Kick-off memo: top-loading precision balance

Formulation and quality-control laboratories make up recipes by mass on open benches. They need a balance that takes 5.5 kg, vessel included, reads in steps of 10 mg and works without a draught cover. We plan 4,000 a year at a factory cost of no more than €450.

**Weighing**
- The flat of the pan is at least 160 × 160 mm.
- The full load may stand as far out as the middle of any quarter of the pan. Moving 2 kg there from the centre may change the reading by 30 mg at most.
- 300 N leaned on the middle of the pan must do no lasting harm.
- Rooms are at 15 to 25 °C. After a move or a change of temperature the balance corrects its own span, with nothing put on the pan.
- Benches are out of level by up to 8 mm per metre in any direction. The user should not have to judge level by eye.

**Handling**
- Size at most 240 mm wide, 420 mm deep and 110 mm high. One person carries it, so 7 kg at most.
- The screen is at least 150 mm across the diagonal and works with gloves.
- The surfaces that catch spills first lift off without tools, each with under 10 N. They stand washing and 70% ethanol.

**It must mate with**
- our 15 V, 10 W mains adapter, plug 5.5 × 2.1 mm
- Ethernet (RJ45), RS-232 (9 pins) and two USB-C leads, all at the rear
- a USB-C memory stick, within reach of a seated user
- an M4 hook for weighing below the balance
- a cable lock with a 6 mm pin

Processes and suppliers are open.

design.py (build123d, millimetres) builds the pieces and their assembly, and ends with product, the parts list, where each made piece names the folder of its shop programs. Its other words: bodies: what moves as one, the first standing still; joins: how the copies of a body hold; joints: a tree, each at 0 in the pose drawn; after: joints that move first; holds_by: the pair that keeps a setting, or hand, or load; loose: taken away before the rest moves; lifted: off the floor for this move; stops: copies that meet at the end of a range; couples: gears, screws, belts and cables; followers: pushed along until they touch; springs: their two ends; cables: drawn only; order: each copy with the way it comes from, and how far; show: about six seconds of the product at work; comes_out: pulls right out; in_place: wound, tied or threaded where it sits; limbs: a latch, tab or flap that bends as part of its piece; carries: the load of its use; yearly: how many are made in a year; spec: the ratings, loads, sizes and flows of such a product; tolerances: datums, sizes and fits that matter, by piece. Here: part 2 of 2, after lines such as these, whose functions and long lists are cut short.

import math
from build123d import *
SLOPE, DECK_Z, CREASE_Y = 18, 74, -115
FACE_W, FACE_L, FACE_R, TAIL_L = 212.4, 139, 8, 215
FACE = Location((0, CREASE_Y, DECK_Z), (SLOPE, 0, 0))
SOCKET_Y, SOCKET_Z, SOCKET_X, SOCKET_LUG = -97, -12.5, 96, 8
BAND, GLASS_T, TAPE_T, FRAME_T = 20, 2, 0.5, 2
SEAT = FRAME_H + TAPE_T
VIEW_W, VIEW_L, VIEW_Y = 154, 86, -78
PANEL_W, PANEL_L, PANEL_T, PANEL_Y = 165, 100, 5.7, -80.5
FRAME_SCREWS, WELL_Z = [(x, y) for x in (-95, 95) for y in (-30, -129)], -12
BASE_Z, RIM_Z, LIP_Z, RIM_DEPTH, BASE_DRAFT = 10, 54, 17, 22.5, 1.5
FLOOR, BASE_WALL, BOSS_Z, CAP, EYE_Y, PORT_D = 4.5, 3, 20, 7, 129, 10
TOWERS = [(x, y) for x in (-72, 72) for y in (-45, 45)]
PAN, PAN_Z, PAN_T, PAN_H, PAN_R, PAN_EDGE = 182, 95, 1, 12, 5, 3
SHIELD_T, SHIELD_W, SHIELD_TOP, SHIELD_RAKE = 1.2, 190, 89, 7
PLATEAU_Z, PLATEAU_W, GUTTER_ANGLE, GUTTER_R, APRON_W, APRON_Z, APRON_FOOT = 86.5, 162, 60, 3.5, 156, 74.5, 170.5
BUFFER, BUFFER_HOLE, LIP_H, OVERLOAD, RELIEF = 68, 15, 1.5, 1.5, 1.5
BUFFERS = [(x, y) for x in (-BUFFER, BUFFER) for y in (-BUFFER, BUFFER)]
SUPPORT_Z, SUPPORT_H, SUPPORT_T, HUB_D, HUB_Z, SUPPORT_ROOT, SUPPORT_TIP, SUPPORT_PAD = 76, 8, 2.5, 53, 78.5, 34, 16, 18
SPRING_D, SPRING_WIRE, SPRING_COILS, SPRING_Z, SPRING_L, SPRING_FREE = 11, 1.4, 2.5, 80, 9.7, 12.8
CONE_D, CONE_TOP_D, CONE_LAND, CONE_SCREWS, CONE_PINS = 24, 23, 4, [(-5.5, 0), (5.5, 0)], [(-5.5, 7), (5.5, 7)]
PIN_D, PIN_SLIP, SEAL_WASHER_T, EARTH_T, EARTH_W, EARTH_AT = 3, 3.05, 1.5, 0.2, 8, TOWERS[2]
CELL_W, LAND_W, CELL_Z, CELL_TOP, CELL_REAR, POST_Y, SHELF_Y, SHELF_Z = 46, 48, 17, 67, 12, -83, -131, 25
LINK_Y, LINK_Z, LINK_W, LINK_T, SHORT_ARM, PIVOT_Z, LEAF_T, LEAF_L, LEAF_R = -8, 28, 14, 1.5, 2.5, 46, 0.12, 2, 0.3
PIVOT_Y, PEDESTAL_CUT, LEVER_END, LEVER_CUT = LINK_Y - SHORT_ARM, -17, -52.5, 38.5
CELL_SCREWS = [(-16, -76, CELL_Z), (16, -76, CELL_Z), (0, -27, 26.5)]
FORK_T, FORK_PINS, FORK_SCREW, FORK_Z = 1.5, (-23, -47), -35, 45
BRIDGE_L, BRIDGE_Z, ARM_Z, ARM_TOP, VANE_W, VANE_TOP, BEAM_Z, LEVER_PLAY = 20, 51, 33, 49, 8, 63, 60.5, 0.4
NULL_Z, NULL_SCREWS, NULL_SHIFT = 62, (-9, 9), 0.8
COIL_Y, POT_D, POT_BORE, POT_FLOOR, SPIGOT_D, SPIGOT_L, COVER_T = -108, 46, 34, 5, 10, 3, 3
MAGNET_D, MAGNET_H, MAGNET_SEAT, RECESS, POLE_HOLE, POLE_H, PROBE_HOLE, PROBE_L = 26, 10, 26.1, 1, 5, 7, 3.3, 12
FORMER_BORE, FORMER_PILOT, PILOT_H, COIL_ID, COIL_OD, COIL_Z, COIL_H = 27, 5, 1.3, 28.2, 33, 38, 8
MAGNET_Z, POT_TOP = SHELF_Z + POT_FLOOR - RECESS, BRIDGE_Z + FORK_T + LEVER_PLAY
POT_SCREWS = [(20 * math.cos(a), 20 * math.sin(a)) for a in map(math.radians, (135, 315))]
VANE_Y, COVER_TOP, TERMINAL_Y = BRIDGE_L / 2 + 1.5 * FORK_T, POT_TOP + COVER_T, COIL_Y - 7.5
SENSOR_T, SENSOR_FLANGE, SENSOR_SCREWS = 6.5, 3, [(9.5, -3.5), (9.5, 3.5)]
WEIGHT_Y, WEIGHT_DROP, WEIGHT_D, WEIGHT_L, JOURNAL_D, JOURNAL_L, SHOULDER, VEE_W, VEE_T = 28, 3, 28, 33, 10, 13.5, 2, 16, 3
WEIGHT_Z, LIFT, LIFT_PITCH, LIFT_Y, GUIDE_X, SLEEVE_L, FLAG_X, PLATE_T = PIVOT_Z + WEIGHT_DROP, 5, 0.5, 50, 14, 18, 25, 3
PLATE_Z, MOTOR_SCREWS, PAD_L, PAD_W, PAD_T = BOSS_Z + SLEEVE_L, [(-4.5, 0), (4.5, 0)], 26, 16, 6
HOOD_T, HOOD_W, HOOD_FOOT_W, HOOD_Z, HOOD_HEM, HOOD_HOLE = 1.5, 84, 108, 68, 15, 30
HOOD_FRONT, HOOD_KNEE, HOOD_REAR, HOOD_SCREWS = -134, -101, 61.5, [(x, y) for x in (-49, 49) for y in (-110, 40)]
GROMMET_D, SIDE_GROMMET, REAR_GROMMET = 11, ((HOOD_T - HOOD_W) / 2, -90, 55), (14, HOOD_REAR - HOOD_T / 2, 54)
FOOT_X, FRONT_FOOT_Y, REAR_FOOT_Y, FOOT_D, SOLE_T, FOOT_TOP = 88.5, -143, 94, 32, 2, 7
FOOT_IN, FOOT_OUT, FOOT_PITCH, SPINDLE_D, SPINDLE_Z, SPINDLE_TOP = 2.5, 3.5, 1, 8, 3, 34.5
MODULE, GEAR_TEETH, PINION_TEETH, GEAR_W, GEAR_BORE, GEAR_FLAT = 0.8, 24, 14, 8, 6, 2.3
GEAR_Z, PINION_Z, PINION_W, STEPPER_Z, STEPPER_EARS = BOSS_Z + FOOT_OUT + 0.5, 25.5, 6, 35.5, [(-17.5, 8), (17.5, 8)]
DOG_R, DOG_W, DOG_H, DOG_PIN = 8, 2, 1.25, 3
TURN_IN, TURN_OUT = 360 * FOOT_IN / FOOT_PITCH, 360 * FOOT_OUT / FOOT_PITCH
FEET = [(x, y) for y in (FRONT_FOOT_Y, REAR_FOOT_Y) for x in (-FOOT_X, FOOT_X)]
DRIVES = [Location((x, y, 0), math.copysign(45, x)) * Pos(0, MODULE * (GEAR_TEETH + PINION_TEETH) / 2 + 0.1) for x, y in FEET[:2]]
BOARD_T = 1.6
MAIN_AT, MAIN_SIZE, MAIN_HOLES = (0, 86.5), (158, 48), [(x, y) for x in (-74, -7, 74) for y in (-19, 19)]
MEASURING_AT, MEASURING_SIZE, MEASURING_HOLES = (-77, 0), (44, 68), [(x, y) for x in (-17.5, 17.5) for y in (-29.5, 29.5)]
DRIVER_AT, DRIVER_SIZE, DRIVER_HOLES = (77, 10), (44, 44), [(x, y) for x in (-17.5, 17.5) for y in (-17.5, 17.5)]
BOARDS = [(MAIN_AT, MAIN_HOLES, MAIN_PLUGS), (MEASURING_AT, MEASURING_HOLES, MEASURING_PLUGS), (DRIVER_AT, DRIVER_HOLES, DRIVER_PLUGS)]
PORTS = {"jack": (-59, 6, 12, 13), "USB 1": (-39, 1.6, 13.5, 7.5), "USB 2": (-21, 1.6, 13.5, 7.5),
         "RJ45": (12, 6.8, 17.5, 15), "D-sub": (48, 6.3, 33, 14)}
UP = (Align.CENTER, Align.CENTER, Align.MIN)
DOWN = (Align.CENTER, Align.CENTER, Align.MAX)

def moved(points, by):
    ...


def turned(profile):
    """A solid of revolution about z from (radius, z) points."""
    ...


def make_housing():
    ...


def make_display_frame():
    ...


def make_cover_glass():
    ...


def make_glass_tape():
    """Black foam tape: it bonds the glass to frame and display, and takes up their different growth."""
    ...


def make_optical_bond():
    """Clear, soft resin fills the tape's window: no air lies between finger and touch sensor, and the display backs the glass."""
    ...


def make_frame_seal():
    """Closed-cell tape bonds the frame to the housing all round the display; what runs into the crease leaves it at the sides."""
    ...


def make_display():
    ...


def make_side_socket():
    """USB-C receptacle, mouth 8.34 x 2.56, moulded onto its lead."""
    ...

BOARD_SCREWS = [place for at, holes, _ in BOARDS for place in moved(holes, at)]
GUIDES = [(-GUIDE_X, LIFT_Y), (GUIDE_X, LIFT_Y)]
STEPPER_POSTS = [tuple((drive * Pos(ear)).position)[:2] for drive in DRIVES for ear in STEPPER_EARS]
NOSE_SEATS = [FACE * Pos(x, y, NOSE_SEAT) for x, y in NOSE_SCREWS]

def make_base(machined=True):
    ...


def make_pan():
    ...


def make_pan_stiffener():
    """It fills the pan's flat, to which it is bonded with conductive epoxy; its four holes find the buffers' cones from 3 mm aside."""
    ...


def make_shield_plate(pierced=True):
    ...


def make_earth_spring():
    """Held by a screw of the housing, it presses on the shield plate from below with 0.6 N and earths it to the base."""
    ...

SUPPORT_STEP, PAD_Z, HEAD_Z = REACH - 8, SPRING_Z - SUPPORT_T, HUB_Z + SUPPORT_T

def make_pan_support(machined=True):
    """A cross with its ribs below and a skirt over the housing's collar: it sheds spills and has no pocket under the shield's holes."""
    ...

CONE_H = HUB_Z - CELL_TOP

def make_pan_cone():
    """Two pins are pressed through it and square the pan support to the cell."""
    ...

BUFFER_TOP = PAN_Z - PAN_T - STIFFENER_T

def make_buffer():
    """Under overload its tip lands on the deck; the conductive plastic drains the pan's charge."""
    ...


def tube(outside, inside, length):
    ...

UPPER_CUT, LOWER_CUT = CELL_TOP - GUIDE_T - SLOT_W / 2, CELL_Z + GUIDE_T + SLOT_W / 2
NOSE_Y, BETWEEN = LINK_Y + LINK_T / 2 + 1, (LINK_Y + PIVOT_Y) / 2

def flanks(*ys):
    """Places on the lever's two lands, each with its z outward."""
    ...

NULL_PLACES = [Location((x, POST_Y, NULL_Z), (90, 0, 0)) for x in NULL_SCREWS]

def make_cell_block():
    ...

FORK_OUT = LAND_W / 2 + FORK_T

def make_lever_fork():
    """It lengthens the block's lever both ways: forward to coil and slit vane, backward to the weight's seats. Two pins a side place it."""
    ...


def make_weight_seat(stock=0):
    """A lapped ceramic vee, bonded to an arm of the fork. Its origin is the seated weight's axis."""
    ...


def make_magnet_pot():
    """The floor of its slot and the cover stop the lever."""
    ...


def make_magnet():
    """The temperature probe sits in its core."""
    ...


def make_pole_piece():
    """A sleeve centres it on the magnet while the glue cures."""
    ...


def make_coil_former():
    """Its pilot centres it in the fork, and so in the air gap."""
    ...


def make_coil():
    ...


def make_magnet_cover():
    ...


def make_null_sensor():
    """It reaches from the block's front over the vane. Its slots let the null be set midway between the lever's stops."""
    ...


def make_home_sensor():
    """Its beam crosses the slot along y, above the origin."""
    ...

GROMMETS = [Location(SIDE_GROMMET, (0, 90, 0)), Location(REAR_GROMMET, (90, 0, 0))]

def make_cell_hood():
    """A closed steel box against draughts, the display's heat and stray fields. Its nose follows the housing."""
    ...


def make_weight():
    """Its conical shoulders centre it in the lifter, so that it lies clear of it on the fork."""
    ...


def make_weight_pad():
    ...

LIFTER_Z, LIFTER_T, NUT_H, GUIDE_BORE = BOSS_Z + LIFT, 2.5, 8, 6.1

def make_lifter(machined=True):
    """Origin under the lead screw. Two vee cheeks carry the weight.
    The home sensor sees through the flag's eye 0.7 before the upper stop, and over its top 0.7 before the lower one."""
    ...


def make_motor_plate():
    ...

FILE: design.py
def make_lift_motor():
    with BuildPart() as motor:
        Box(12, 10, 9, align=UP)
        with BuildSketch(Plane.XY.offset(9)):
            Circle(6)
            Rectangle(12, 10, mode=Mode.INTERSECT)
        extrude(amount=15)
        Cylinder(2, 0.7, align=DOWN)
        with Locations(*MOTOR_SCREWS):
            Cylinder(0.8, 3, align=UP, mode=Mode.SUBTRACT)
    return motor.part


# ---------------------------------------------------------------- feet and levelling drives

def make_foot():
    with BuildPart() as foot:
        with BuildSketch(Plane.XY.offset(SOLE_T)):
            Circle(FOOT_D / 2)
            with PolarLocations(FOOT_D / 2 + 0.4, 30):
                Circle(1, mode=Mode.SUBTRACT)
        extrude(amount=3)
        with Locations((0, 0, SOLE_T + 3)):
            Cone(FOOT_D / 2 - 1, FOOT_D / 2 - 2.5, FOOT_TOP - SOLE_T - 3, align=UP)
        with BuildSketch(Plane.XY.offset(FOOT_TOP)):  # cored from above, but for the dog
            Circle(FOOT_D / 2 - 4.5)
            Circle(SPINDLE_D / 2 + 2, mode=Mode.SUBTRACT)
            Rectangle(DOG_W, FOOT_D, align=(Align.CENTER, Align.MIN), mode=Mode.SUBTRACT)
        extrude(amount=SOLE_T + 2.5 - FOOT_TOP, taper=3, mode=Mode.SUBTRACT)
        with Locations((0, 0, FOOT_TOP)):
            Hole(SPINDLE_D / 2 - 0.03, FOOT_TOP - SPINDLE_Z)
    return foot.part


CLIP_Z = GEAR_Z + GEAR_W + 0.2


def make_foot_spindle():
    """Knurled end, relief, thread M8 x 1, gear seat with flat, clip groove. Flat and foot are timed to the thread."""
    r, seat = SPINDLE_D / 2, GEAR_BORE / 2 - 0.03
    blank = turned([(0, SPINDLE_Z), (r - 0.5, SPINDLE_Z), (r, SPINDLE_Z + 0.5), (r, FOOT_TOP), (r - 0.8, FOOT_TOP), (r - 0.8, BASE_Z), (r, BASE_Z), (r, GEAR_Z - 0.7), (r - 0.7, GEAR_Z),
                    (seat, GEAR_Z), (seat, CLIP_Z), (2, CLIP_Z), (2, CLIP_Z + 0.8), (seat, CLIP_Z + 0.8), (seat, SPINDLE_TOP - 0.4), (seat - 0.4, SPINDLE_TOP), (0, SPINDLE_TOP)])
    with BuildPart() as spindle:
        add(blank)
        with Locations((GEAR_FLAT - 0.05, 0, GEAR_Z)):
            Box(5, 10, 20, align=(Align.MIN, Align.CENTER, Align.MIN), mode=Mode.SUBTRACT)
    return spindle.part


def teeth(count):
    """Involute outline, 20 degrees, a tooth on +x; the pair has 0.23 of backlash."""
    pitch = MODULE * count / 2
    base, tip, root = pitch * math.cos(math.radians(20)), pitch + MODULE, pitch - 1.25 * MODULE
    involute = lambda r: math.tan(math.acos(base / r)) - math.acos(base / r)
    half = lambda r: (math.pi * MODULE / 2 - 0.08) / (2 * pitch) + involute(pitch) - involute(max(r, base))
    polar = lambda r, a: (r * math.cos(a), r * math.sin(a))
    edges, step = [], 2 * math.pi / count
    for a in (k * step for k in range(count)):
        for side in (-1, 1):
            flank = [polar(r, a + side * half(r)) for r in (root, base, pitch, tip)]
            edges += [Edge.make_line(*flank[:2]), Edge.make_three_point_arc(*flank[1:])]
        edges += [Edge.make_line(polar(tip, a - half(tip)), polar(tip, a + half(tip))), Edge.make_line(polar(root, a + half(root)), polar(root, a + step - half(root)))]
    return Face(Wire(edges))


def make_level_gear():
    with BuildPart() as gear:
        with BuildSketch():
            add(teeth(GEAR_TEETH))
            with BuildSketch(mode=Mode.SUBTRACT):
                Circle(GEAR_BORE / 2 + 0.05)
                with Locations((GEAR_FLAT + 0.05, 0)):
                    Rectangle(5, 10, align=(Align.MIN, Align.CENTER), mode=Mode.SUBTRACT)
        extrude(amount=GEAR_W)
        with BuildSketch(Plane.XY.offset(GEAR_W)):
            Circle(7)
            Circle(4.9, mode=Mode.SUBTRACT)
        extrude(amount=2.5 - GEAR_W, taper=1, mode=Mode.SUBTRACT)
        with Locations((0, DOG_R - 0.3)):
            Box(DOG_W, 1.6, DOG_H, align=DOWN)
    return gear.part


def two_flats(d, across_flats):
    with BuildSketch() as section:
        Circle(d / 2)
        Rectangle(across_flats, d, mode=Mode.INTERSECT)
    return section.sketch


def make_pinion():
    return extrude(teeth(PINION_TEETH) - two_flats(4.94, 2.94), PINION_W, dir=(0, 0, 1))


def make_stepper():
    with BuildPart() as motor:
        with Locations((0, 8)):
            Cylinder(14, 19, align=UP)
            with BuildSketch(Plane.XY):
                with Locations((0, 8)):
                    SlotCenterToCenter(35, 7)
        extrude(amount=1)
        with Locations((0, 21, 1)):
            Box(14.6, 8, 16, align=UP)
        Cylinder(4.5, 1.5, align=DOWN)
        with Locations(*STEPPER_EARS):
            Hole(2.1)
    return motor.part


def make_stepper_shaft():
    section = two_flats(5, 3)
    with BuildPart() as shaft:
        with Locations((0, 0, -1.5)):
            Cylinder(2.5, 2.5, align=DOWN)
        extrude(Pos(0, 0, -10) * section, PINION_W)
    return shaft.part


# ---------------------------------------------------------------- boards and standard parts

def bare_board(size, holes):
    with BuildPart() as board:
        with BuildSketch():
            RectangleRounded(*size, 2)
            with Locations(*holes):
                Circle(1.6, mode=Mode.SUBTRACT)
        extrude(amount=BOARD_T)
    return board.part


def make_main_board():
    pegs = [(PORTS[port][0] + s * half, y) for port, half, y in (("RJ45", 5.7, 14.6), ("D-sub", 12.5, 19)) for s in (-1, 1)]
    return bare_board(MAIN_SIZE, MAIN_HOLES + pegs)


def make_measuring_board():
    return bare_board(MEASURING_SIZE, MEASURING_HOLES)


def make_driver_board():
    return bare_board(DRIVER_SIZE, DRIVER_HOLES)


def screw(d, length, head, high, crown, rim, point=None):
    tip, taper = (0.3, point) if point else (0.38 * d, 0.12 * d)
    return turned([(0, -length), (tip, -length), (d / 2, taper - length), (d / 2, 0), (head / 2, 0), (head / 2, rim), (crown / 2, high), (0, high)])


def make_clip():
    with BuildPart() as clip:
        Cylinder(4.5, 0.7, align=UP)
        Hole(2)
        Box(5, 3.3, 2, align=(Align.MAX, Align.CENTER, Align.CENTER), mode=Mode.SUBTRACT)
    return clip.part


CLIP_Y, CLIP_HEIGHT = -60, 36  # cable clips on the hood hold the leads that pass it


def make_cable_clip():
    """Its loop is closed all round."""
    with BuildPart() as clip:
        Box(18, 14, 1, align=UP)
        Box(14, 6, 7.5, align=UP)
        with Locations((0, 0, 1)):
            Box(11, 6, 5, align=UP, mode=Mode.SUBTRACT)
    return clip.part


def make_lock_nut():
    with BuildPart() as nut:
        with BuildSketch():
            RegularPolygon(3.5, 6, major_radius=False)
        extrude(amount=3.2)
        with Locations((0, 0, 3.2)):
            Cone(3.3, 2.8, 1.8, align=UP)
        Hole(2)
    return nut.part


def pin(length):
    r = PIN_D / 2
    return turned([(0, 0), (r - 0.3, 0), (r, 0.3), (r, length - 0.3), (r - 0.3, length), (0, length)])


def make_grommet():
    bore, groove, rim, half = GROMMET_D / 2 - 1.5, GROMMET_D / 2, GROMMET_D / 2 + 1.5, HOOD_T / 2
    return turned([(bore, -half - 1.5), (rim, -half - 1.5), (rim, -half), (groove, -half), (groove, half), (rim, half), (rim, half + 1.5), (bore, half + 1.5)])


def make_port_plug():
    r = PORT_D / 2
    return turned([(0, -1), (r + 2, -1), (r + 2, 0), (r + 0.16, 0), (r + 0.05, 4), (r - 1, 4), (r - 1, 0), (0, 0)])


if __name__ == "__main__":
    m3 = {length: screw(3, length, 5.6, 2.4, 3.2, 1.1) for length in (6, 8, 25)}
    m4 = {length: screw(4, length, 7.6, 2.2, 3.8, 0.7) for length in (10, 20)}
    tapping = {length: screw(2.9, length, 5.5, 2.4, 3.6, 1.4, 2.3) for length in (9.5, 13)}
    m1_6, pot_screw, stepper_screw = screw(1.6, 5, 3.2, 1.3, 2, 0.6), screw(3, 40, 5.5, 3, 5, 2.7), screw(4, 8, 7, 4, 6.3, 3.6)
    washer, sealing_washer, clip, cable_clip, grommet = tube(7, 3.2, 0.5), tube(10, 4, SEAL_WASHER_T), make_clip(), make_cable_clip(), make_grommet()
    sole, glide = Cone(5.9, 7, SOLE_T, align=DOWN), turned([(0, -SOLE_T), (1.5, -SOLE_T), (6.5, -1), (7, 0), (0, 0)])
    foot, spindle, gear, pinion, stepper, shaft = make_foot(), make_foot_spindle(), make_level_gear(), make_pinion(), make_stepper(), make_stepper_shaft()
    buffer, spring, sleeve, vee = make_buffer(), tube(SPRING_D, SPRING_D - 2 * SPRING_WIRE, SPRING_L), tube(6, 3.2, SLEEVE_L), make_weight_seat()
    flip, plate_top, bridge_top, tower_top = Rot(180, 0, 0), PLATE_Z + PLATE_T, BRIDGE_Z + FORK_T, DECK_Z + SEAL_WASHER_T

    assembly = Compound(children=[
        Location() * make_base(),  # Base-1
        FACE * make_housing(),  # Housing-1
        FACE * Pos(0, 0, -SEAT) * make_frame_seal(),  # Frame seal-1
        FACE * make_display_frame(),  # Display frame-1
        FACE * Pos(0, 0, -GLASS_T - TAPE_T) * make_glass_tape(),  # Glass tape-1
        FACE * Pos(0, VIEW_Y, -GLASS_T - TAPE_T) * make_optical_bond(),  # Optical bond-1
        FACE * Pos(0, 0, -GLASS_T) * make_cover_glass(),  # Cover glass-1
        FACE * Pos(0, PANEL_Y, -GLASS_T - TAPE_T) * make_display(),  # Display-1
        FACE * Pos(SOCKET_X, SOCKET_Y, SOCKET_Z) * make_side_socket(),  # Side socket-1
        Pos(0, 0, PAN_Z) * make_pan(),  # Pan-1
        Pos(0, 0, BUFFER_TOP) * make_pan_stiffener(),  # Pan stiffener-1
        Location() * make_shield_plate(),  # Shield plate-1
        Pos(*EARTH_AT, tower_top) * make_earth_spring(),  # Earth spring-1
        Pos(0, 0, SUPPORT_Z) * make_pan_support(),  # Pan support-1
        Pos(0, 0, CELL_TOP) * make_pan_cone(),  # Pan cone-1
        *[Pos(p) * buffer for p in BUFFERS],  # Buffer
        *[Pos(*p, SPRING_Z) * spring for p in BUFFERS],  # Overload spring
        Location() * make_cell_block(),  # Cell block-1
        Location() * make_lever_fork(),  # Lever fork-1
        *[Pos(x, WEIGHT_Y, PIVOT_Z) * Location(Plane.YZ) * vee for x in (-FORK_OUT - VEE_T, FORK_OUT)],  # Weight seat
        Pos(0, COIL_Y, SHELF_Z) * make_magnet_pot(),  # Magnet pot-1
        Pos(0, COIL_Y, MAGNET_Z) * make_magnet(),  # Magnet-1
        Pos(0, COIL_Y, MAGNET_Z + MAGNET_H) * make_pole_piece(),  # Pole piece-1
        Pos(0, COIL_Y, COIL_Z - 1) * make_coil_former(),  # Coil former-1
        Pos(0, COIL_Y, COIL_Z) * make_coil(),  # Coil-1
        Pos(0, COIL_Y, POT_TOP) * make_magnet_cover(),  # Magnet cover-1
        Pos(0, POST_Y, NULL_Z) * make_null_sensor(),  # Null sensor-1
        Pos(0, TERMINAL_Y, COVER_TOP) * Box(10, 4, 3, align=UP),  # Ribbon terminal-1
        Pos(0, COIL_Y, MAGNET_Z + MAGNET_H) * Cylinder(1.5, PROBE_L, align=DOWN),  # Temperature sensor-1
        Location() * make_cell_hood(),  # Cell hood-1
        *[place * grommet for place in GROMMETS],  # Grommet
        Pos(0, 0, BASE_Z) * make_port_plug(),  # Port plug-1
        Location((0, WEIGHT_Y, WEIGHT_Z), (0, 90, 0)) * make_weight(),  # Weight-1
        Pos(0, WEIGHT_Y, HOOD_Z) * make_weight_pad(),  # Weight pad-1
        Pos(0, LIFT_Y, LIFTER_Z) * make_lifter(),  # Lifter-1
        *[Pos(*p, BOSS_Z) * sleeve for p in GUIDES],  # Guide sleeve
        Pos(0, LIFT_Y, PLATE_Z) * make_motor_plate(),  # Motor plate-1
        Pos(0, LIFT_Y, plate_top) * make_lift_motor(),  # Lift motor-1
        Pos(0, LIFT_Y, plate_top - 0.7) * Cylinder(1.5, 20, align=DOWN),  # Lead screw-1
        Pos(FLAG_X, LIFT_Y, plate_top) * make_home_sensor(),  # Home sensor-1
        *[Pos(p) * foot for p in FEET],  # Foot
        *[Pos(p) * spindle for p in FEET],  # Foot spindle
        *[Pos(*p, SOLE_T) * glide for p in FEET[:2]],  # Glide
        *[Pos(*p, SOLE_T) * sole for p in [*FEET[2:], (0, REAR_FOOT_Y)]],  # Sole
        *[Location((s * HOOD_W / 2, CLIP_Y, CLIP_HEIGHT), (0, s * 90, 0)) * cable_clip for s in (-1, 1)],  # Cable clip
        *[Pos(*p, GEAR_Z) * gear for p in FEET[:2]],  # Level gear
        *[drive * Pos(0, 0, PINION_Z) * pinion for drive in DRIVES],  # Pinion
        *[drive * Pos(0, 0, STEPPER_Z) * stepper for drive in DRIVES],  # Level motor
        *[drive * Pos(0, 0, STEPPER_Z) * shaft for drive in DRIVES],  # Level motor shaft
        Pos(*MAIN_AT, BOSS_Z) * make_main_board(),  # Main board-1
        Pos(*MEASURING_AT, BOSS_Z) * make_measuring_board(),  # Measuring board-1
        Pos(*DRIVER_AT, BOSS_Z) * make_driver_board(),  # Driver board-1
        *[Location((x, y, PAD_Z - 0.7), 0 if x > 0 else 180) * clip for x, y in BUFFERS],  # Clip
        *[Pos(*p, CLIP_Z) * clip for p in FEET[:2]],  # Clip
        *[place * Pos(0, 0, -6) * pin(8) for place in flanks(*FORK_PINS)],  # Fork pin
        *[Pos(*p, CELL_TOP - 4.5) * pin(20) for p in CONE_PINS],  # Cone pin
        *[Pos(*p, DECK_Z) * sealing_washer for p in TOWERS],  # Sealing washer
        *[Pos(x, COIL_Y + y, COVER_TOP) * washer for x, y in POT_SCREWS],  # Washer M3
        *[place * Pos(0, 0, SENSOR_FLANGE) * washer for place in NULL_PLACES],  # Washer M3
        Pos(0, COIL_Y, bridge_top) * washer,  # Coil washer-1
        Pos(0, COIL_Y, bridge_top + 0.5) * m3[6],  # Coil screw-1
        *[place * Pos(0, 0, FORK_T) * tube(9, 4.3, 0.8) for place in flanks(FORK_SCREW)],  # Washer
        flanks(FORK_SCREW)[0] * Pos(0, 0, FORK_T + 0.8) * screw(4, 60, 7, 4, 6.3, 3.6),  # Screw M4x60-1
        flanks(FORK_SCREW)[1] * Pos(0, 0, FORK_T + 0.8) * make_lock_nut(),  # Nut-1
        *[Pos(x, y, z - 4) * flip * m4[10] for x, y, z in CELL_SCREWS],  # Screw M4x10
        *[Pos(*p, tower_top + EARTH_T * (p == EARTH_AT)) * m4[10] for p in TOWERS],  # Screw M4x10
        *[Pos(*p, HEAD_Z) * m4[20] for p in CONE_SCREWS],  # Screw M4x20
        *[Pos(*p, STEPPER_Z + 1) * stepper_screw for p in STEPPER_POSTS],  # Screw M4x8
        *[Pos(*p, BOSS_Z + HOOD_T) * m3[6] for p in HOOD_SCREWS],  # Screw M3x6
        *[Pos(*p, BOSS_Z + BOARD_T) * m3[6] for p in BOARD_SCREWS],  # Screw M3x6
        *[Pos(FLAG_X + x, LIFT_Y + y, plate_top + SENSOR_FLANGE) * m3[6] for x, y in SENSOR_SCREWS],  # Screw M3x6
        *[place * Pos(0, 0, SENSOR_FLANGE + 0.5) * m3[8] for place in NULL_PLACES],  # Screw M3x8
        *[Pos(*p, plate_top) * m3[25] for p in GUIDES],  # Screw M3x25
        *[Pos(x, COIL_Y + y, COVER_TOP + 0.5) * pot_screw for x, y in POT_SCREWS],  # Screw M3x40
        *[Pos(x, LIFT_Y, PLATE_Z) * flip * m1_6 for x, _ in MOTOR_SCREWS],  # Motor screw
        *[FACE * Pos(*p, WELL_Z - 2) * flip * tapping[9.5] for p in FRAME_SCREWS],  # Tapping screw
        *[FACE * Pos(SOCKET_X, SOCKET_Y + s * SOCKET_LUG, SOCKET_Z - 4.5) * flip * tapping[9.5] for s in (-1, 1)],  # Tapping screw
        *[seat * Pos(0, 0, -3) * flip * tapping[13] for seat in NOSE_SEATS],  # Nose screw
    ])


def made(name, material, finish, **more):
    return {name: {"folder": name.lower().replace(" ", "_"), "material": material, "finish": finish, **more}}


def bought(name, what, **more):
    return {name: {"bought": what, **more}}


def copies(name, first, last):
    return [f"{name}-{k}" for k in range(first, last + 1)]


def thread(male, d, pitch, x, y, z0, z1):
    return {"male": male, "d": d, "pitch": pitch, "from": [x, y, z0], "to": [x, y, z1]}


def put(names, way=(0, 0, 1), travel=70, **more):
    return {"put": [names] if isinstance(names, str) else names, "from": list(way), "travel": travel, **more}


def group(name, first, *steps):
    return {"group": name, "steps": [{"put": [first] if isinstance(first, str) else first}, *steps]}


def on_face(x, y, z):
    return list((FACE * Pos(x, y, z)).position)


def cable(d, finish, start, *rest):
    """From one terminal through points to another; a terminal is its place and the way that the cable leaves it."""
    *points, end = rest
    path = [Vector(p) for p in (start[0], *points, end[0])]
    ways = [Vector(start[1]), *(after - before for before, after in zip(path, path[2:])), -Vector(end[1])]
    return {"d": d, "finish": finish, "through": [["frame", list(at), list(way.normalized())] for at, way in zip(path, ways)]}


def plug(name):
    return next((*moved([plugs[name]], at)[0], BOSS_Z + BOARD_T) for at, _, plugs in BOARDS if name in plugs), Z


def clipped(side):
    """A cable's way forward through the clip on that side of the hood."""
    return [(side * (HOOD_W / 2 + 3.5), CLIP_Y + y, CLIP_HEIGHT) for y in (20, 5, -5, -30)]


def inward(grommet, way, above):
    """A cable's way into the hood through a grommet."""
    return [tuple(Vector(grommet) + Vector(way) * along + (0, 0, above)) for along in (-4, 4)]


def act(name, grip, at, by, curve, **more):
    return {"act": name, "grip": grip, "at": list(at), "hold": "Base-1", "by": by, "curve": curve, "from": curve[0][0], "to": curve[-1][0], "source": "worked", **more}


X, Y, Z, BELOW = (1, 0, 0), (0, 1, 0), (0, 0, 1), (0, 0, -1)
NORMAL = (0, -math.sin(math.radians(SLOPE)), math.cos(math.radians(SLOPE)))
INSIDE = tuple(-v for v in NORMAL)
SWING = math.degrees(LEVER_PLAY / (PIVOT_Y - COIL_Y + BRIDGE_L / 2))
REAR_IN, LIFT_TURN, GEARING = 360 * (BASE_Z - FOOT_TOP) / FOOT_PITCH, 360 * LIFT / LIFT_PITCH, PINION_TEETH / GEAR_TEETH
SIDES = list(enumerate(("left", "right"), 1))
PADS = list(enumerate(copies("Glide", 1, 2) + copies("Sole", 1, 2), 1))
STEPPER = "geared stepper motor 28 mm, 1:64, 5 V 1 W, 34 mNm"
GEARMOTOR = "N20 gearmotor 5 V 0.4 W, 1:100, 50 mNm, with M3 x 20 lead screw shaft and suppressor"

product = {
    "name": "Precision balance 6200 g x 10 mg",
    "yearly": 4000,
    "pieces": {
        **made("Base", "aluminium A380", "#202022 paint", threads=[thread(False, SPINDLE_D, FOOT_PITCH, *p, BASE_Z, BOSS_Z) for p in FEET]),
        **made("Housing", "PBT-GF30", "#eeeeee plastic"),
        **made("Display frame", "PC-ABS", "#e8dc28 plastic"),
        **made("Glass tape", "foam", "#060606 plastic"),
        **made("Frame seal", "foam", "#eeeeee plastic"),
        **made("Optical bond", "cast polyurethane", "clear"),
        **made("Cover glass", "soda-lime glass", "clear"),
        **made("Pan", "stainless steel 304", "stainless steel"),
        **made("Pan stiffener", "stainless steel 304", "stainless steel"),
        **made("Shield plate", "stainless steel 304", "stainless steel"),
        **made("Earth spring", "stainless spring steel 301", "stainless steel", flexible=True),
        **made("Pan support", "aluminium A380", "aluminium"),
        **made("Pan cone", "aluminium 6061-T6", "aluminium"),
        **made("Buffer", "PC ESD", "black plastic"),
        **made("Overload spring", "stainless steel 304", "stainless steel"),
        **made("Cell block", "aluminium 7075-T6", "aluminium"),
        **made("Lever fork", "aluminium 5052-H32", "aluminium"),
        **made("Weight seat", "ceramic Al2O3", "white plastic"),
        **made("Magnet pot", "free-cutting steel 11SMnPb30", "nickel"),
        **made("Pole piece", "free-cutting steel 11SMnPb30", "nickel"),
        **made("Magnet cover", "mild steel S235", "nickel"),
        **made("Magnet", "magnet SmCo", "steel"),
        **made("Coil former", "aluminium 6061-T6", "aluminium"),
        **made("Coil", "copper winding", "copper"),
        **made("Cell hood", "galvanised steel DX51D", "zinc steel"),
        **made("Weight", "stainless steel 316", "stainless steel"),
        **made("Weight pad", "foam", "black rubber"),
        **made("Lifter", "acetal (POM)", "white plastic", threads=[thread(False, 3, LIFT_PITCH, 0, 0, 0, NUT_H)]),
        **made("Motor plate", "galvanised steel DX51D", "zinc steel"),
        **made("Foot", "PA6-GF30", "black plastic"),
        **made("Foot spindle", "stainless steel 303", "stainless steel", threads=[thread(True, SPINDLE_D, FOOT_PITCH, 0, 0, BASE_Z, GEAR_Z)]),
        **made("Level gear", "acetal (POM)", "white plastic"),
        **made("Pinion", "PA6", "black plastic"),
        **made("Main board", "FR4", "green"),
        **made("Measuring board", "FR4", "green"),
        **made("Driver board", "FR4", "green"),
        **bought("Display", "7 inch capacitive touch display module with serial controller, 5 V 2 W", finish="#fafafa plastic", grams=190),
        **bought("Side socket", "USB-C panel socket with lead, host type with 56k from each CC pin to VBUS", finish="#55585a plastic", grams=8),
        **bought("Null sensor", "slotted optical sensor, infrared emitter and two-field photodiode", finish="black plastic", grams=2),
        **bought("Home sensor", "slotted photo-interrupter 3.3 V", finish="black plastic", grams=2),
        **bought("Ribbon terminal", "ceramic solder terminal, 2 way", finish="white plastic", grams=0.4),
        **bought("Temperature sensor", "Pt1000 temperature probe 3 x 12, ceramic sleeve", finish="white plastic", grams=0.3),
        **bought("Guide sleeve", "spacer sleeve 6 x 3.2 x 18", material="stainless steel 303", finish="stainless steel"),
        **bought("Lift motor", GEARMOTOR, finish="steel", grams=10, threads=[thread(False, 1.6, 0.35, *p, 0, 3) for p in MOTOR_SCREWS]),
        **bought("Lead screw", GEARMOTOR, finish="steel", grams=1, threads=[thread(True, 3, LIFT_PITCH, 0, 0, -20, 0)]),
        **bought("Level motor", STEPPER, finish="zinc steel", grams=35),
        **bought("Level motor shaft", STEPPER, finish="brass", grams=1),
        **bought("Sole", "FOOT 14x2"),
        **bought("Glide", "self-adhesive domed UHMW-PE glide 14 x 2", material="UHMW-PE", finish="black plastic"),
        **bought("Cable clip", "self-adhesive cable clip 18 x 14", material="PA6", finish="white plastic"),
        **bought("Clip", "DIN6799 4"),
        **bought("Grommet", "cable grommet 8 x 11 x 1.5", material="rubber EPDM", finish="black rubber"),
        **bought("Port plug", "blanking plug 10 mm", material="LDPE", finish="black plastic"),
        **bought("Sealing washer", "bonded sealing washer 4 x 10, stainless with EPDM face", material="stainless steel 304", finish="stainless steel"),
        **bought("Washer M3", "ISO7089 M3"),
        **bought("Cone pin", "ISO2338 3x20"),
        **bought("Screw M3x40", "ISO4762 M3x40"),
        **bought("Screw M4x8", "ISO4762 M4x8"),  # it fills the stepper's 4.2 ear, and so fixes the mesh
        **{f"Screw M4x{length}": {"bought": f"ISO7380 M4x{length}"} for length in (10, 20)},
        **{f"Screw M3x{length}": {"bought": f"ISO7045 M3x{length}"} for length in (6, 8, 25)},
        # all that moves with the lever is non-magnetic
        **{name: {"bought": what, "material": "stainless steel 316", "finish": "stainless steel"}
           for name, what in (("Fork pin", "ISO2338 3x8"), ("Screw M4x60", "ISO4762 M4x60"), ("Washer", "ISO7089 M4"), ("Nut", "ISO10511 M4"))},
        **bought("Coil washer", "ISO7089 M3", material="brass C260", finish="brass"),
        **bought("Coil screw", "ISO7045 M3x6", material="brass C260", finish="brass"),  # with thread lock
        **bought("Motor screw", "ISO7045 M1.6x5"),  # with thread lock
        **bought("Tapping screw", "TAPPING 2.9x9.5"),
        **bought("Nose screw", "TAPPING 2.9x13"),
    },
    "bodies": {
        "frame": ["Base-1"],
        "pan": ["Pan-1", "Pan stiffener-1"],
        "shield": ["Shield plate-1"],
        **{f"buffer {k}": [f"Buffer-{k}", f"Clip-{k}"] for k in range(1, 5)},
        "weight": ["Weight-1"],
        "lifter": ["Lifter-1"],
        "lead screw": ["Lead screw-1"],
        **{f"{side} front foot": [f"Foot-{k}", f"Foot spindle-{k}", f"Glide-{k}", f"Level gear-{k}", f"Clip-{k + 4}"] for k, side in SIDES},
        **{f"{side} rear foot": [f"Foot-{k + 2}", f"Foot spindle-{k + 2}", f"Sole-{k}"] for k, side in SIDES},
        **{f"{side} pinion": [f"Pinion-{k}", f"Level motor shaft-{k}"] for k, side in SIDES},
    },
    "joins": [
        *[[name, "Glass tape-1", "glue"] for name in ("Display frame-1", "Cover glass-1", "Display-1")],
        *[[name, "Optical bond-1", "glue"] for name in ("Cover glass-1", "Display-1")], *[[name, "Frame seal-1", "glue"] for name in ("Display frame-1", "Housing-1")],
        *[[name, "Lever fork-1", "glue"] for name in copies("Weight seat", 1, 2)],
        *[[name, "Lever fork-1", "press"] for name in copies("Fork pin", 1, 4)], *[[name, "Pan cone-1", "press"] for name in copies("Cone pin", 1, 2)],
        ["Port plug-1", "Base-1", "press"], *[[name, "Cell hood-1", "snap"] for name in copies("Grommet", 1, 2)],
        ["Pan stiffener-1", "Pan-1", "glue"], ["Magnet-1", "Magnet pot-1", "glue"], ["Pole piece-1", "Magnet-1", "glue"], ["Coil-1", "Coil former-1", "glue"],
        ["Ribbon terminal-1", "Magnet cover-1", "glue"], ["Temperature sensor-1", "Magnet-1", "glue"], ["Weight pad-1", "Cell hood-1", "glue"], ["Sole-3", "Base-1", "glue"],
        *[[pad, f"Foot-{k}", "glue"] for k, pad in PADS], *[[name, "Cell hood-1", "glue"] for name in copies("Cable clip", 1, 2)],
        *[[f"Foot spindle-{k}", f"Foot-{k}", "press"] for k in range(1, 5)],
        *[[f"Level motor shaft-{k}", f"Pinion-{k}", "press"] for k, _ in SIDES],
    ],
    "joints": [
        {"name": "pan", "type": "slide", "on": "frame", "moves": "pan", "at": [0, 0, PAN_Z], "axis": Z, "range": [0, 60], "loose": True},
        {"name": "shield", "type": "slide", "on": "frame", "moves": "shield", "at": [0, 0, PLATEAU_Z], "axis": Z, "range": [0, 30], "loose": True, "after": {"pan": 60}},
        # the pan sinks with the buffers, on which it lies
        *[{"name": f"overload {k}", "type": "slide", "on": "frame", "moves": f"buffer {k}", "at": [*p, SPRING_Z], "axis": Z, "range": [-OVERLOAD, 0], "holds_by": "load"} for k, p in enumerate(BUFFERS, 1)],
        {"name": "lift motor", "type": "hinge", "on": "frame", "moves": "lead screw", "at": [0, LIFT_Y, PLATE_Z], "axis": Z, "range": [0, LIFT_TURN]},
        {"name": "lifter", "type": "slide", "on": "frame", "moves": "lifter", "at": [0, LIFT_Y, LIFTER_Z], "axis": Z, "range": [-LIFT, 0]},
        # the weight has no guide: it lies loose in the lifter's vees, or clear of them in the fork's seats
        {"name": "weight", "type": "slide", "on": "lifter", "moves": "weight", "at": [0, WEIGHT_Y, WEIGHT_Z], "axis": Z, "range": [0, LIFT - WEIGHT_DROP]},
        *[{"name": f"{side} motor", "type": "hinge", "on": "frame", "moves": f"{side} pinion", "at": list(DRIVES[k - 1].position + (0, 0, PINION_Z)), "axis": Z,
           "range": [-TURN_IN / GEARING, TURN_OUT / GEARING]} for k, side in SIDES],
        # nobody lifts the balance to set its feet: the front ones jack it up, the rear ones are turned down to the bench
        *[{"name": f"{side} front foot", "type": "screw", "on": "frame", "moves": f"{side} front foot", "at": [*FEET[k - 1], BASE_Z], "axis": Z, "pitch": FOOT_PITCH,
           "range": [-TURN_OUT, TURN_IN], "lifted": True} for k, side in SIDES],
        *[{"name": f"{side} rear foot", "type": "screw", "on": "frame", "moves": f"{side} rear foot", "at": [*FEET[k + 1], BASE_Z], "axis": Z, "pitch": FOOT_PITCH,
           "range": [-360 * (GEAR_Z - BASE_Z + 1) / FOOT_PITCH, REAR_IN], "lifted": True, "comes_out": True} for k, side in SIDES],
    ],
    "limbs": [{"name": "lever", "of": "Cell block-1", "box": [[-CELL_W, LEVER_END, LEVER_CUT], [CELL_W, NOSE_Y + 0.5, UPPER_CUT]], "at": [0, PIVOT_Y, PIVOT_Z], "axis": X, "range": [-SWING, SWING],
               "with": ["Lever fork-1", "Coil former-1", "Coil-1", "Coil washer-1", "Coil screw-1", *copies("Weight seat", 1, 2), *copies("Fork pin", 1, 4), *copies("Washer", 1, 2), "Screw M4x60-1", "Nut-1"]}],

    "stops": [
        {"joint": "lever", "at": SWING, "between": ["Lever fork-1", "Magnet pot-1"]}, {"joint": "lever", "at": -SWING, "between": ["Lever fork-1", "Magnet cover-1"]},
        *[{"joint": f"overload {k}", "at": 0, "between": [f"Clip-{k}", "Pan support-1"]} for k in range(1, 5)],
        *[{"joint": f"overload {k}", "at": -OVERLOAD, "between": [f"Buffer-{k}", "Housing-1"]} for k in range(1, 5)],
        {"joint": "lifter", "at": 0, "between": ["Lifter-1", "Motor plate-1"]}, {"joint": "lifter", "at": -LIFT, "between": ["Lifter-1", "Base-1"]},
        {"joint": "weight", "at": 0, "between": ["Weight-1", "Lifter-1"]},
        *[{"joint": f"{side} front foot", "at": -TURN_OUT, "between": [f"Level gear-{k}", "Base-1"]} for k, side in SIDES],
        *[{"joint": f"{side} {end} foot", "at": at, "between": [f"Foot-{k + n}", "Base-1"]} for k, side in SIDES for n, end, at in ((0, "front", TURN_IN), (2, "rear", REAR_IN))],
    ],
    "couples": [
        {"follows": "lifter", "drive": "lift motor", "ratio": -LIFT_PITCH / 360, "between": ["Lifter-1", "Lead screw-1"]},
        *[{"follows": f"{side} front foot", "drive": f"{side} motor", "ratio": -GEARING, "between": [f"Level gear-{k}", f"Pinion-{k}"]} for k, side in SIDES],
    ],
    "followers": [{"joint": "weight", "between": ["Weight-1", "Weight seat-1"], "toward": -1}],
    "springs": [{"copy": f"Overload spring-{k}", "from": ["frame", [*p, SPRING_Z]], "to": [f"buffer {k}", [*p, SPRING_Z + SPRING_L]]} for k, p in enumerate(BUFFERS, 1)],
    # Each lead has two to nine cores and a plug at the board
    "cables": [
        cable(4, "grey plastic", plug("measuring"), (-58, 60, 40), (-61, 38, 42), plug("link")),
        cable(3, "grey plastic", plug("driver"), (-58, -10, 52), (-54, 66, 58), (-30, 76, 60), (30, 76, 60), (56, 60, 56), (64, 30, 44), plug("servo")),
        cable(3, "grey plastic", plug("display"), (-26, 67, 40), (-44, 67, 39), (-47, 50, 36), *clipped(-1), (-46, -138, 41), (-36, -148, 47), (on_face(-35, PANEL_Y + 30, -GLASS_T - TAPE_T - PANEL_T - 2), Y)),
        cable(4, "black rubber", plug("socket"), (33, 67, 40), (45, 67, 39), (47, 50, 36), *clipped(1), (47, -140, 32), (58, -192, 27), (on_face(SOCKET_X - 10, SOCKET_Y, SOCKET_Z), (-1, 0, 0))),
        *[cable(2.5, "blue plastic", plug(side), (50 * s, 67, 44), (52 * s, 40, 45), (52 * s, -92, 45), ((DRIVES[k - 1] * Pos(0, 25, STEPPER_Z + 9)).position, (-s, 1, 0)))
          for (k, side), s in zip(SIDES, (-1, 1))],
        cable(1.5, "red plastic", plug("lift"), (8, 70, 48), *inward(REAR_GROMMET, (0, -1, 0), 1.5), (12, 51, 60), ((6, LIFT_Y, PLATE_Z + PLATE_T + 21), X)),
        cable(2, "grey plastic", plug("home"), (15, 69, 44), *inward(REAR_GROMMET, (0, -1, 0), -1.5), (20, 54, 53), ((FLAG_X, LIFT_Y + 4.5, PLATE_Z + PLATE_T + SENSOR_T), Z)),
        cable(2, "grey plastic", plug("null"), (-85, -36, 44), (-80, -72, 56), *inward(SIDE_GROMMET, X, 2), (-22, -92, 62), ((-4.5, POST_Y - 9, NULL_Z), (-1, 0, 0))),
        cable(1.5, "red plastic", plug("coil"), (-62, -34, 44), (-58, -76, 54), *inward(SIDE_GROMMET, X, 0), (-31, -104, 57), (-20, TERMINAL_Y, 58), ((-5, TERMINAL_Y, COVER_TOP + 1.5), (-1, 0, 0))),
        cable(1.2, "white plastic", plug("temperature"), (-82, -36, 41), (-77, -72, 52), *inward(SIDE_GROMMET, X, -2), (-34, -98, 42), (-33, COIL_Y, 22), (-26, COIL_Y, 15.7), (-8, COIL_Y, 15.7), (-2, COIL_Y, 17),
              ((0, COIL_Y, MAGNET_Z + MAGNET_H - PROBE_L), BELOW)),
        # limp ribbons feed the coil without pulling on it; their ends on the coil move with the lever
        *[cable(0.15, "gold", ((x, COIL_Y - COIL_OD / 2 - 0.1, COIL_Z + COIL_H - 1), Z), (x, COIL_Y - COIL_OD / 2 - 0.1, BRIDGE_Z), (x, COIL_Y - 14, POT_TOP), (x, COIL_Y - 12, COVER_TOP + 4),
                ((x, TERMINAL_Y, COVER_TOP + 3), Z)) for x in (-1, 1)],
    ],
    "carries": [{"on": ["Pan-1"], "newtons": 61}],
    # The fork's pin holes are reamed through fork and lever at once, in a jig that clamps the lever and centres the coil's pilot over the pot's register.
    "tolerances": {
        "together": [["Lever fork", "Cell block"]],
        **{name: {"features": [{"at": [*p, z], "size": "H7", "position": 0.04} for p in CONE_PINS]}
           for name, z in (("Cell block", CELL_TOP - 2), ("Pan cone", CONE_H / 2), ("Pan support", SUPPORT_H - 2))},
    },
    "spec": {
        "size": [215, 377, 95], "grams": 6200, "volts": 15, "watts": 8, "range_c": [10, 30],
        "wetted": ["Pan-1", "Shield plate-1"], "meets": ["water", "ethanol"],
        "work": [{"drive": "lift motor", "by": "motor", "out": "lifter", "travel": LIFT, "newtons": 15, "rated": 50},
                 {"drive": "left motor", "by": "motor", "out": "left front foot", "travel": TURN_IN + TURN_OUT, "newtons": 21, "rated": 34}],  # both in N mm
        "loads": [{"on": "Cover glass-1", "newtons": 50, "way": INSIDE, "at": on_face(0, VIEW_Y, 0)}],
        "acts": [
            act("screw a rear foot down", "Foot-3", (-FOOT_X - FOOT_D / 2 + 0.6, REAR_FOOT_Y, SOLE_T + 2.5), [["Foot spindle-3", "Base-1"], "the sole on the bench"],
                [[REAR_IN, 3], [30, 3], [0, 30]], joint="left rear foot"),
            act("set a vessel on the pan", "Pan-1", (0, 0, PAN_Z), ["weight"], [[0, 13], [30, 13]], mate="beaker, 1 litre, full"),
            act("key press", "Cover glass-1", on_face(0, VIEW_Y - 38, 0), ["capacitive glass, no travel"], [[0, 0], [0.1, 1]], mate="gloved finger"),
            act("plug in a memory stick", "Side socket-1", on_face(FACE_W / 2, SOCKET_Y, SOCKET_Z), ["the bought socket's latch"], [[0, 0], [3, 4], [5, 12], [6.2, 5]], mate="USB-C plug"),
            act("lift the pan off", "Pan-1", (PAN / 2 - 2, 1 - PAN / 2, PAN_Z - PAN_H), ["weight"], [[0, 7.1], [60, 7.1]], joint="pan"),
            act("lift the shield plate off", "Shield plate-1", (SHIELD_W / 2, 2 - PAN / 2, DECK_Z + 7), ["weight"], [[0, 4], [30, 4]], joint="shield"),
        ],
    },
    "order": [
        {"put": ["Base-1"]}, put(["Sole-3", "Port plug-1"], BELOW, 10),
        *[step for k, pad in PADS for step in (group(f"foot {k}", f"Foot-{k}", put(f"Foot spindle-{k}", Z, 10), put(pad, BELOW, 10)), put(f"@foot {k}", BELOW, 30))],
        put(copies("Level gear", 1, 2)), {"put": copies("Clip", 5, 6), "path": [[6, 0, 0], [0, 0, 60]]},
        *[step for k, side in SIDES for step in (group(f"{side} drive", [f"Level motor-{k}", f"Level motor shaft-{k}"], put(f"Pinion-{k}", BELOW, 10)), put(f"@{side} drive"))],
        put(copies("Screw M4x8", 1, 4)), {"put": ["Main board-1"], "path": [[0, -7, 0], [0, 0, 70]]}, put(copies("Guide sleeve", 1, 2)),
        group("lift", "Motor plate-1", put(["Lift motor-1", "Lead screw-1"], Z, 30), put(copies("Motor screw", 1, 2), BELOW, 30), put("Home sensor-1", Z, 30),
              put(copies("Screw M3x6", 19, 20), Z, 30), put("Lifter-1", BELOW, 40)),
        put("@lift"), put(copies("Screw M3x25", 1, 2)),
        group("cell", "Cell block-1", put("Magnet pot-1"), put("Magnet-1"), put("Pole piece-1"), put("Temperature sensor-1", BELOW, 30),
              group("fork", "Coil former-1", {"put": ["Coil-1"], "in_place": "wound"}, put("Lever fork-1", Z, 30), put("Coil washer-1", Z, 20), put("Coil screw-1", Z, 20),
                    put("Weight seat-1", (-1, 0, 0), 10), put("Weight seat-2", X, 10)),
              put("@fork"), put(copies("Fork pin", 1, 2), (-1, 0, 0), 20), put(copies("Fork pin", 3, 4), X, 20), put(copies("Washer", 1, 2)), put("Screw M4x60-1", (-1, 0, 0)), put("Nut-1", X, 20),
              put("Magnet cover-1"), put("Null sensor-1"), put(copies("Washer M3", 3, 4)), put(copies("Screw M3x8", 1, 2), (0, -1, 0)),
              put(copies("Washer M3", 1, 2)), put(copies("Screw M3x40", 1, 2)), put("Ribbon terminal-1")),
        put("@cell"), put(copies("Screw M4x10", 1, 3), BELOW, 30), put("Weight-1"),
        group("hood", "Cell hood-1", put("Weight pad-1", BELOW, 60), put(["Cable clip-1", "Grommet-1"], (-1, 0, 0), 10), put("Cable clip-2", X, 10), put("Grommet-2", Y, 10)), put("@hood"),
        put(["Measuring board-1", "Driver board-1"]), put(copies("Screw M3x6", 1, 18)),
        group("top", "Housing-1", {"put": ["Side socket-1"], "path": [[-5, 0, 0], [60 * v for v in INSIDE]]}, put(copies("Tapping screw", 5, 6), INSIDE), put("Frame seal-1", NORMAL, 10),
              group("screen", "Cover glass-1", put("Glass tape-1", INSIDE, 10), {"put": ["Optical bond-1"], "in_place": "poured"}, put("Display frame-1", INSIDE, 20), put("Display-1", INSIDE, 20)),
              put("@screen", NORMAL, 30), put(copies("Tapping screw", 1, 4), INSIDE)),
        put("@top", NORMAL, 110), put(copies("Nose screw", 1, 2), INSIDE, 40),
        put(copies("Sealing washer", 1, 4), Z, 30), put("Earth spring-1", Z, 30), put(copies("Screw M4x10", 4, 7), Z, 30),
        group("cone", "Pan cone-1", put(copies("Cone pin", 1, 2), Z, 20)), put("@cone", Z, 30),
        group("support", "Pan support-1", put(copies("Overload spring", 1, 4), Z, 20), put(copies("Buffer", 1, 4), Z, 30),
              put(copies("Clip", 1, 2), (-1, 0, 0), 15), put(copies("Clip", 3, 4), X, 15)),
        put("@support", Z, 30), put(copies("Screw M4x20", 1, 2), Z, 30), put("Shield plate-1", Z, 30),
        group("pan", "Pan-1", put("Pan stiffener-1", BELOW, 20)), put("@pan", Z, 30),
    ],
    "show": [
        {"light": True, "seconds": 0.5},
        {"move": {"left motor": 1440, "right motor": 1440}, "seconds": 1},
        {"move": {"lift motor": LIFT_TURN}, "seconds": 1},
        {"move": {"lift motor": 0}, "seconds": 1},
        {"move": {"pan": 60}, "seconds": 0.8}, {"move": {"shield": 30}, "seconds": 0.6},
        {"move": {"shield": 0}, "seconds": 0.6}, {"move": {"pan": 0}, "seconds": 0.8},
    ],
}
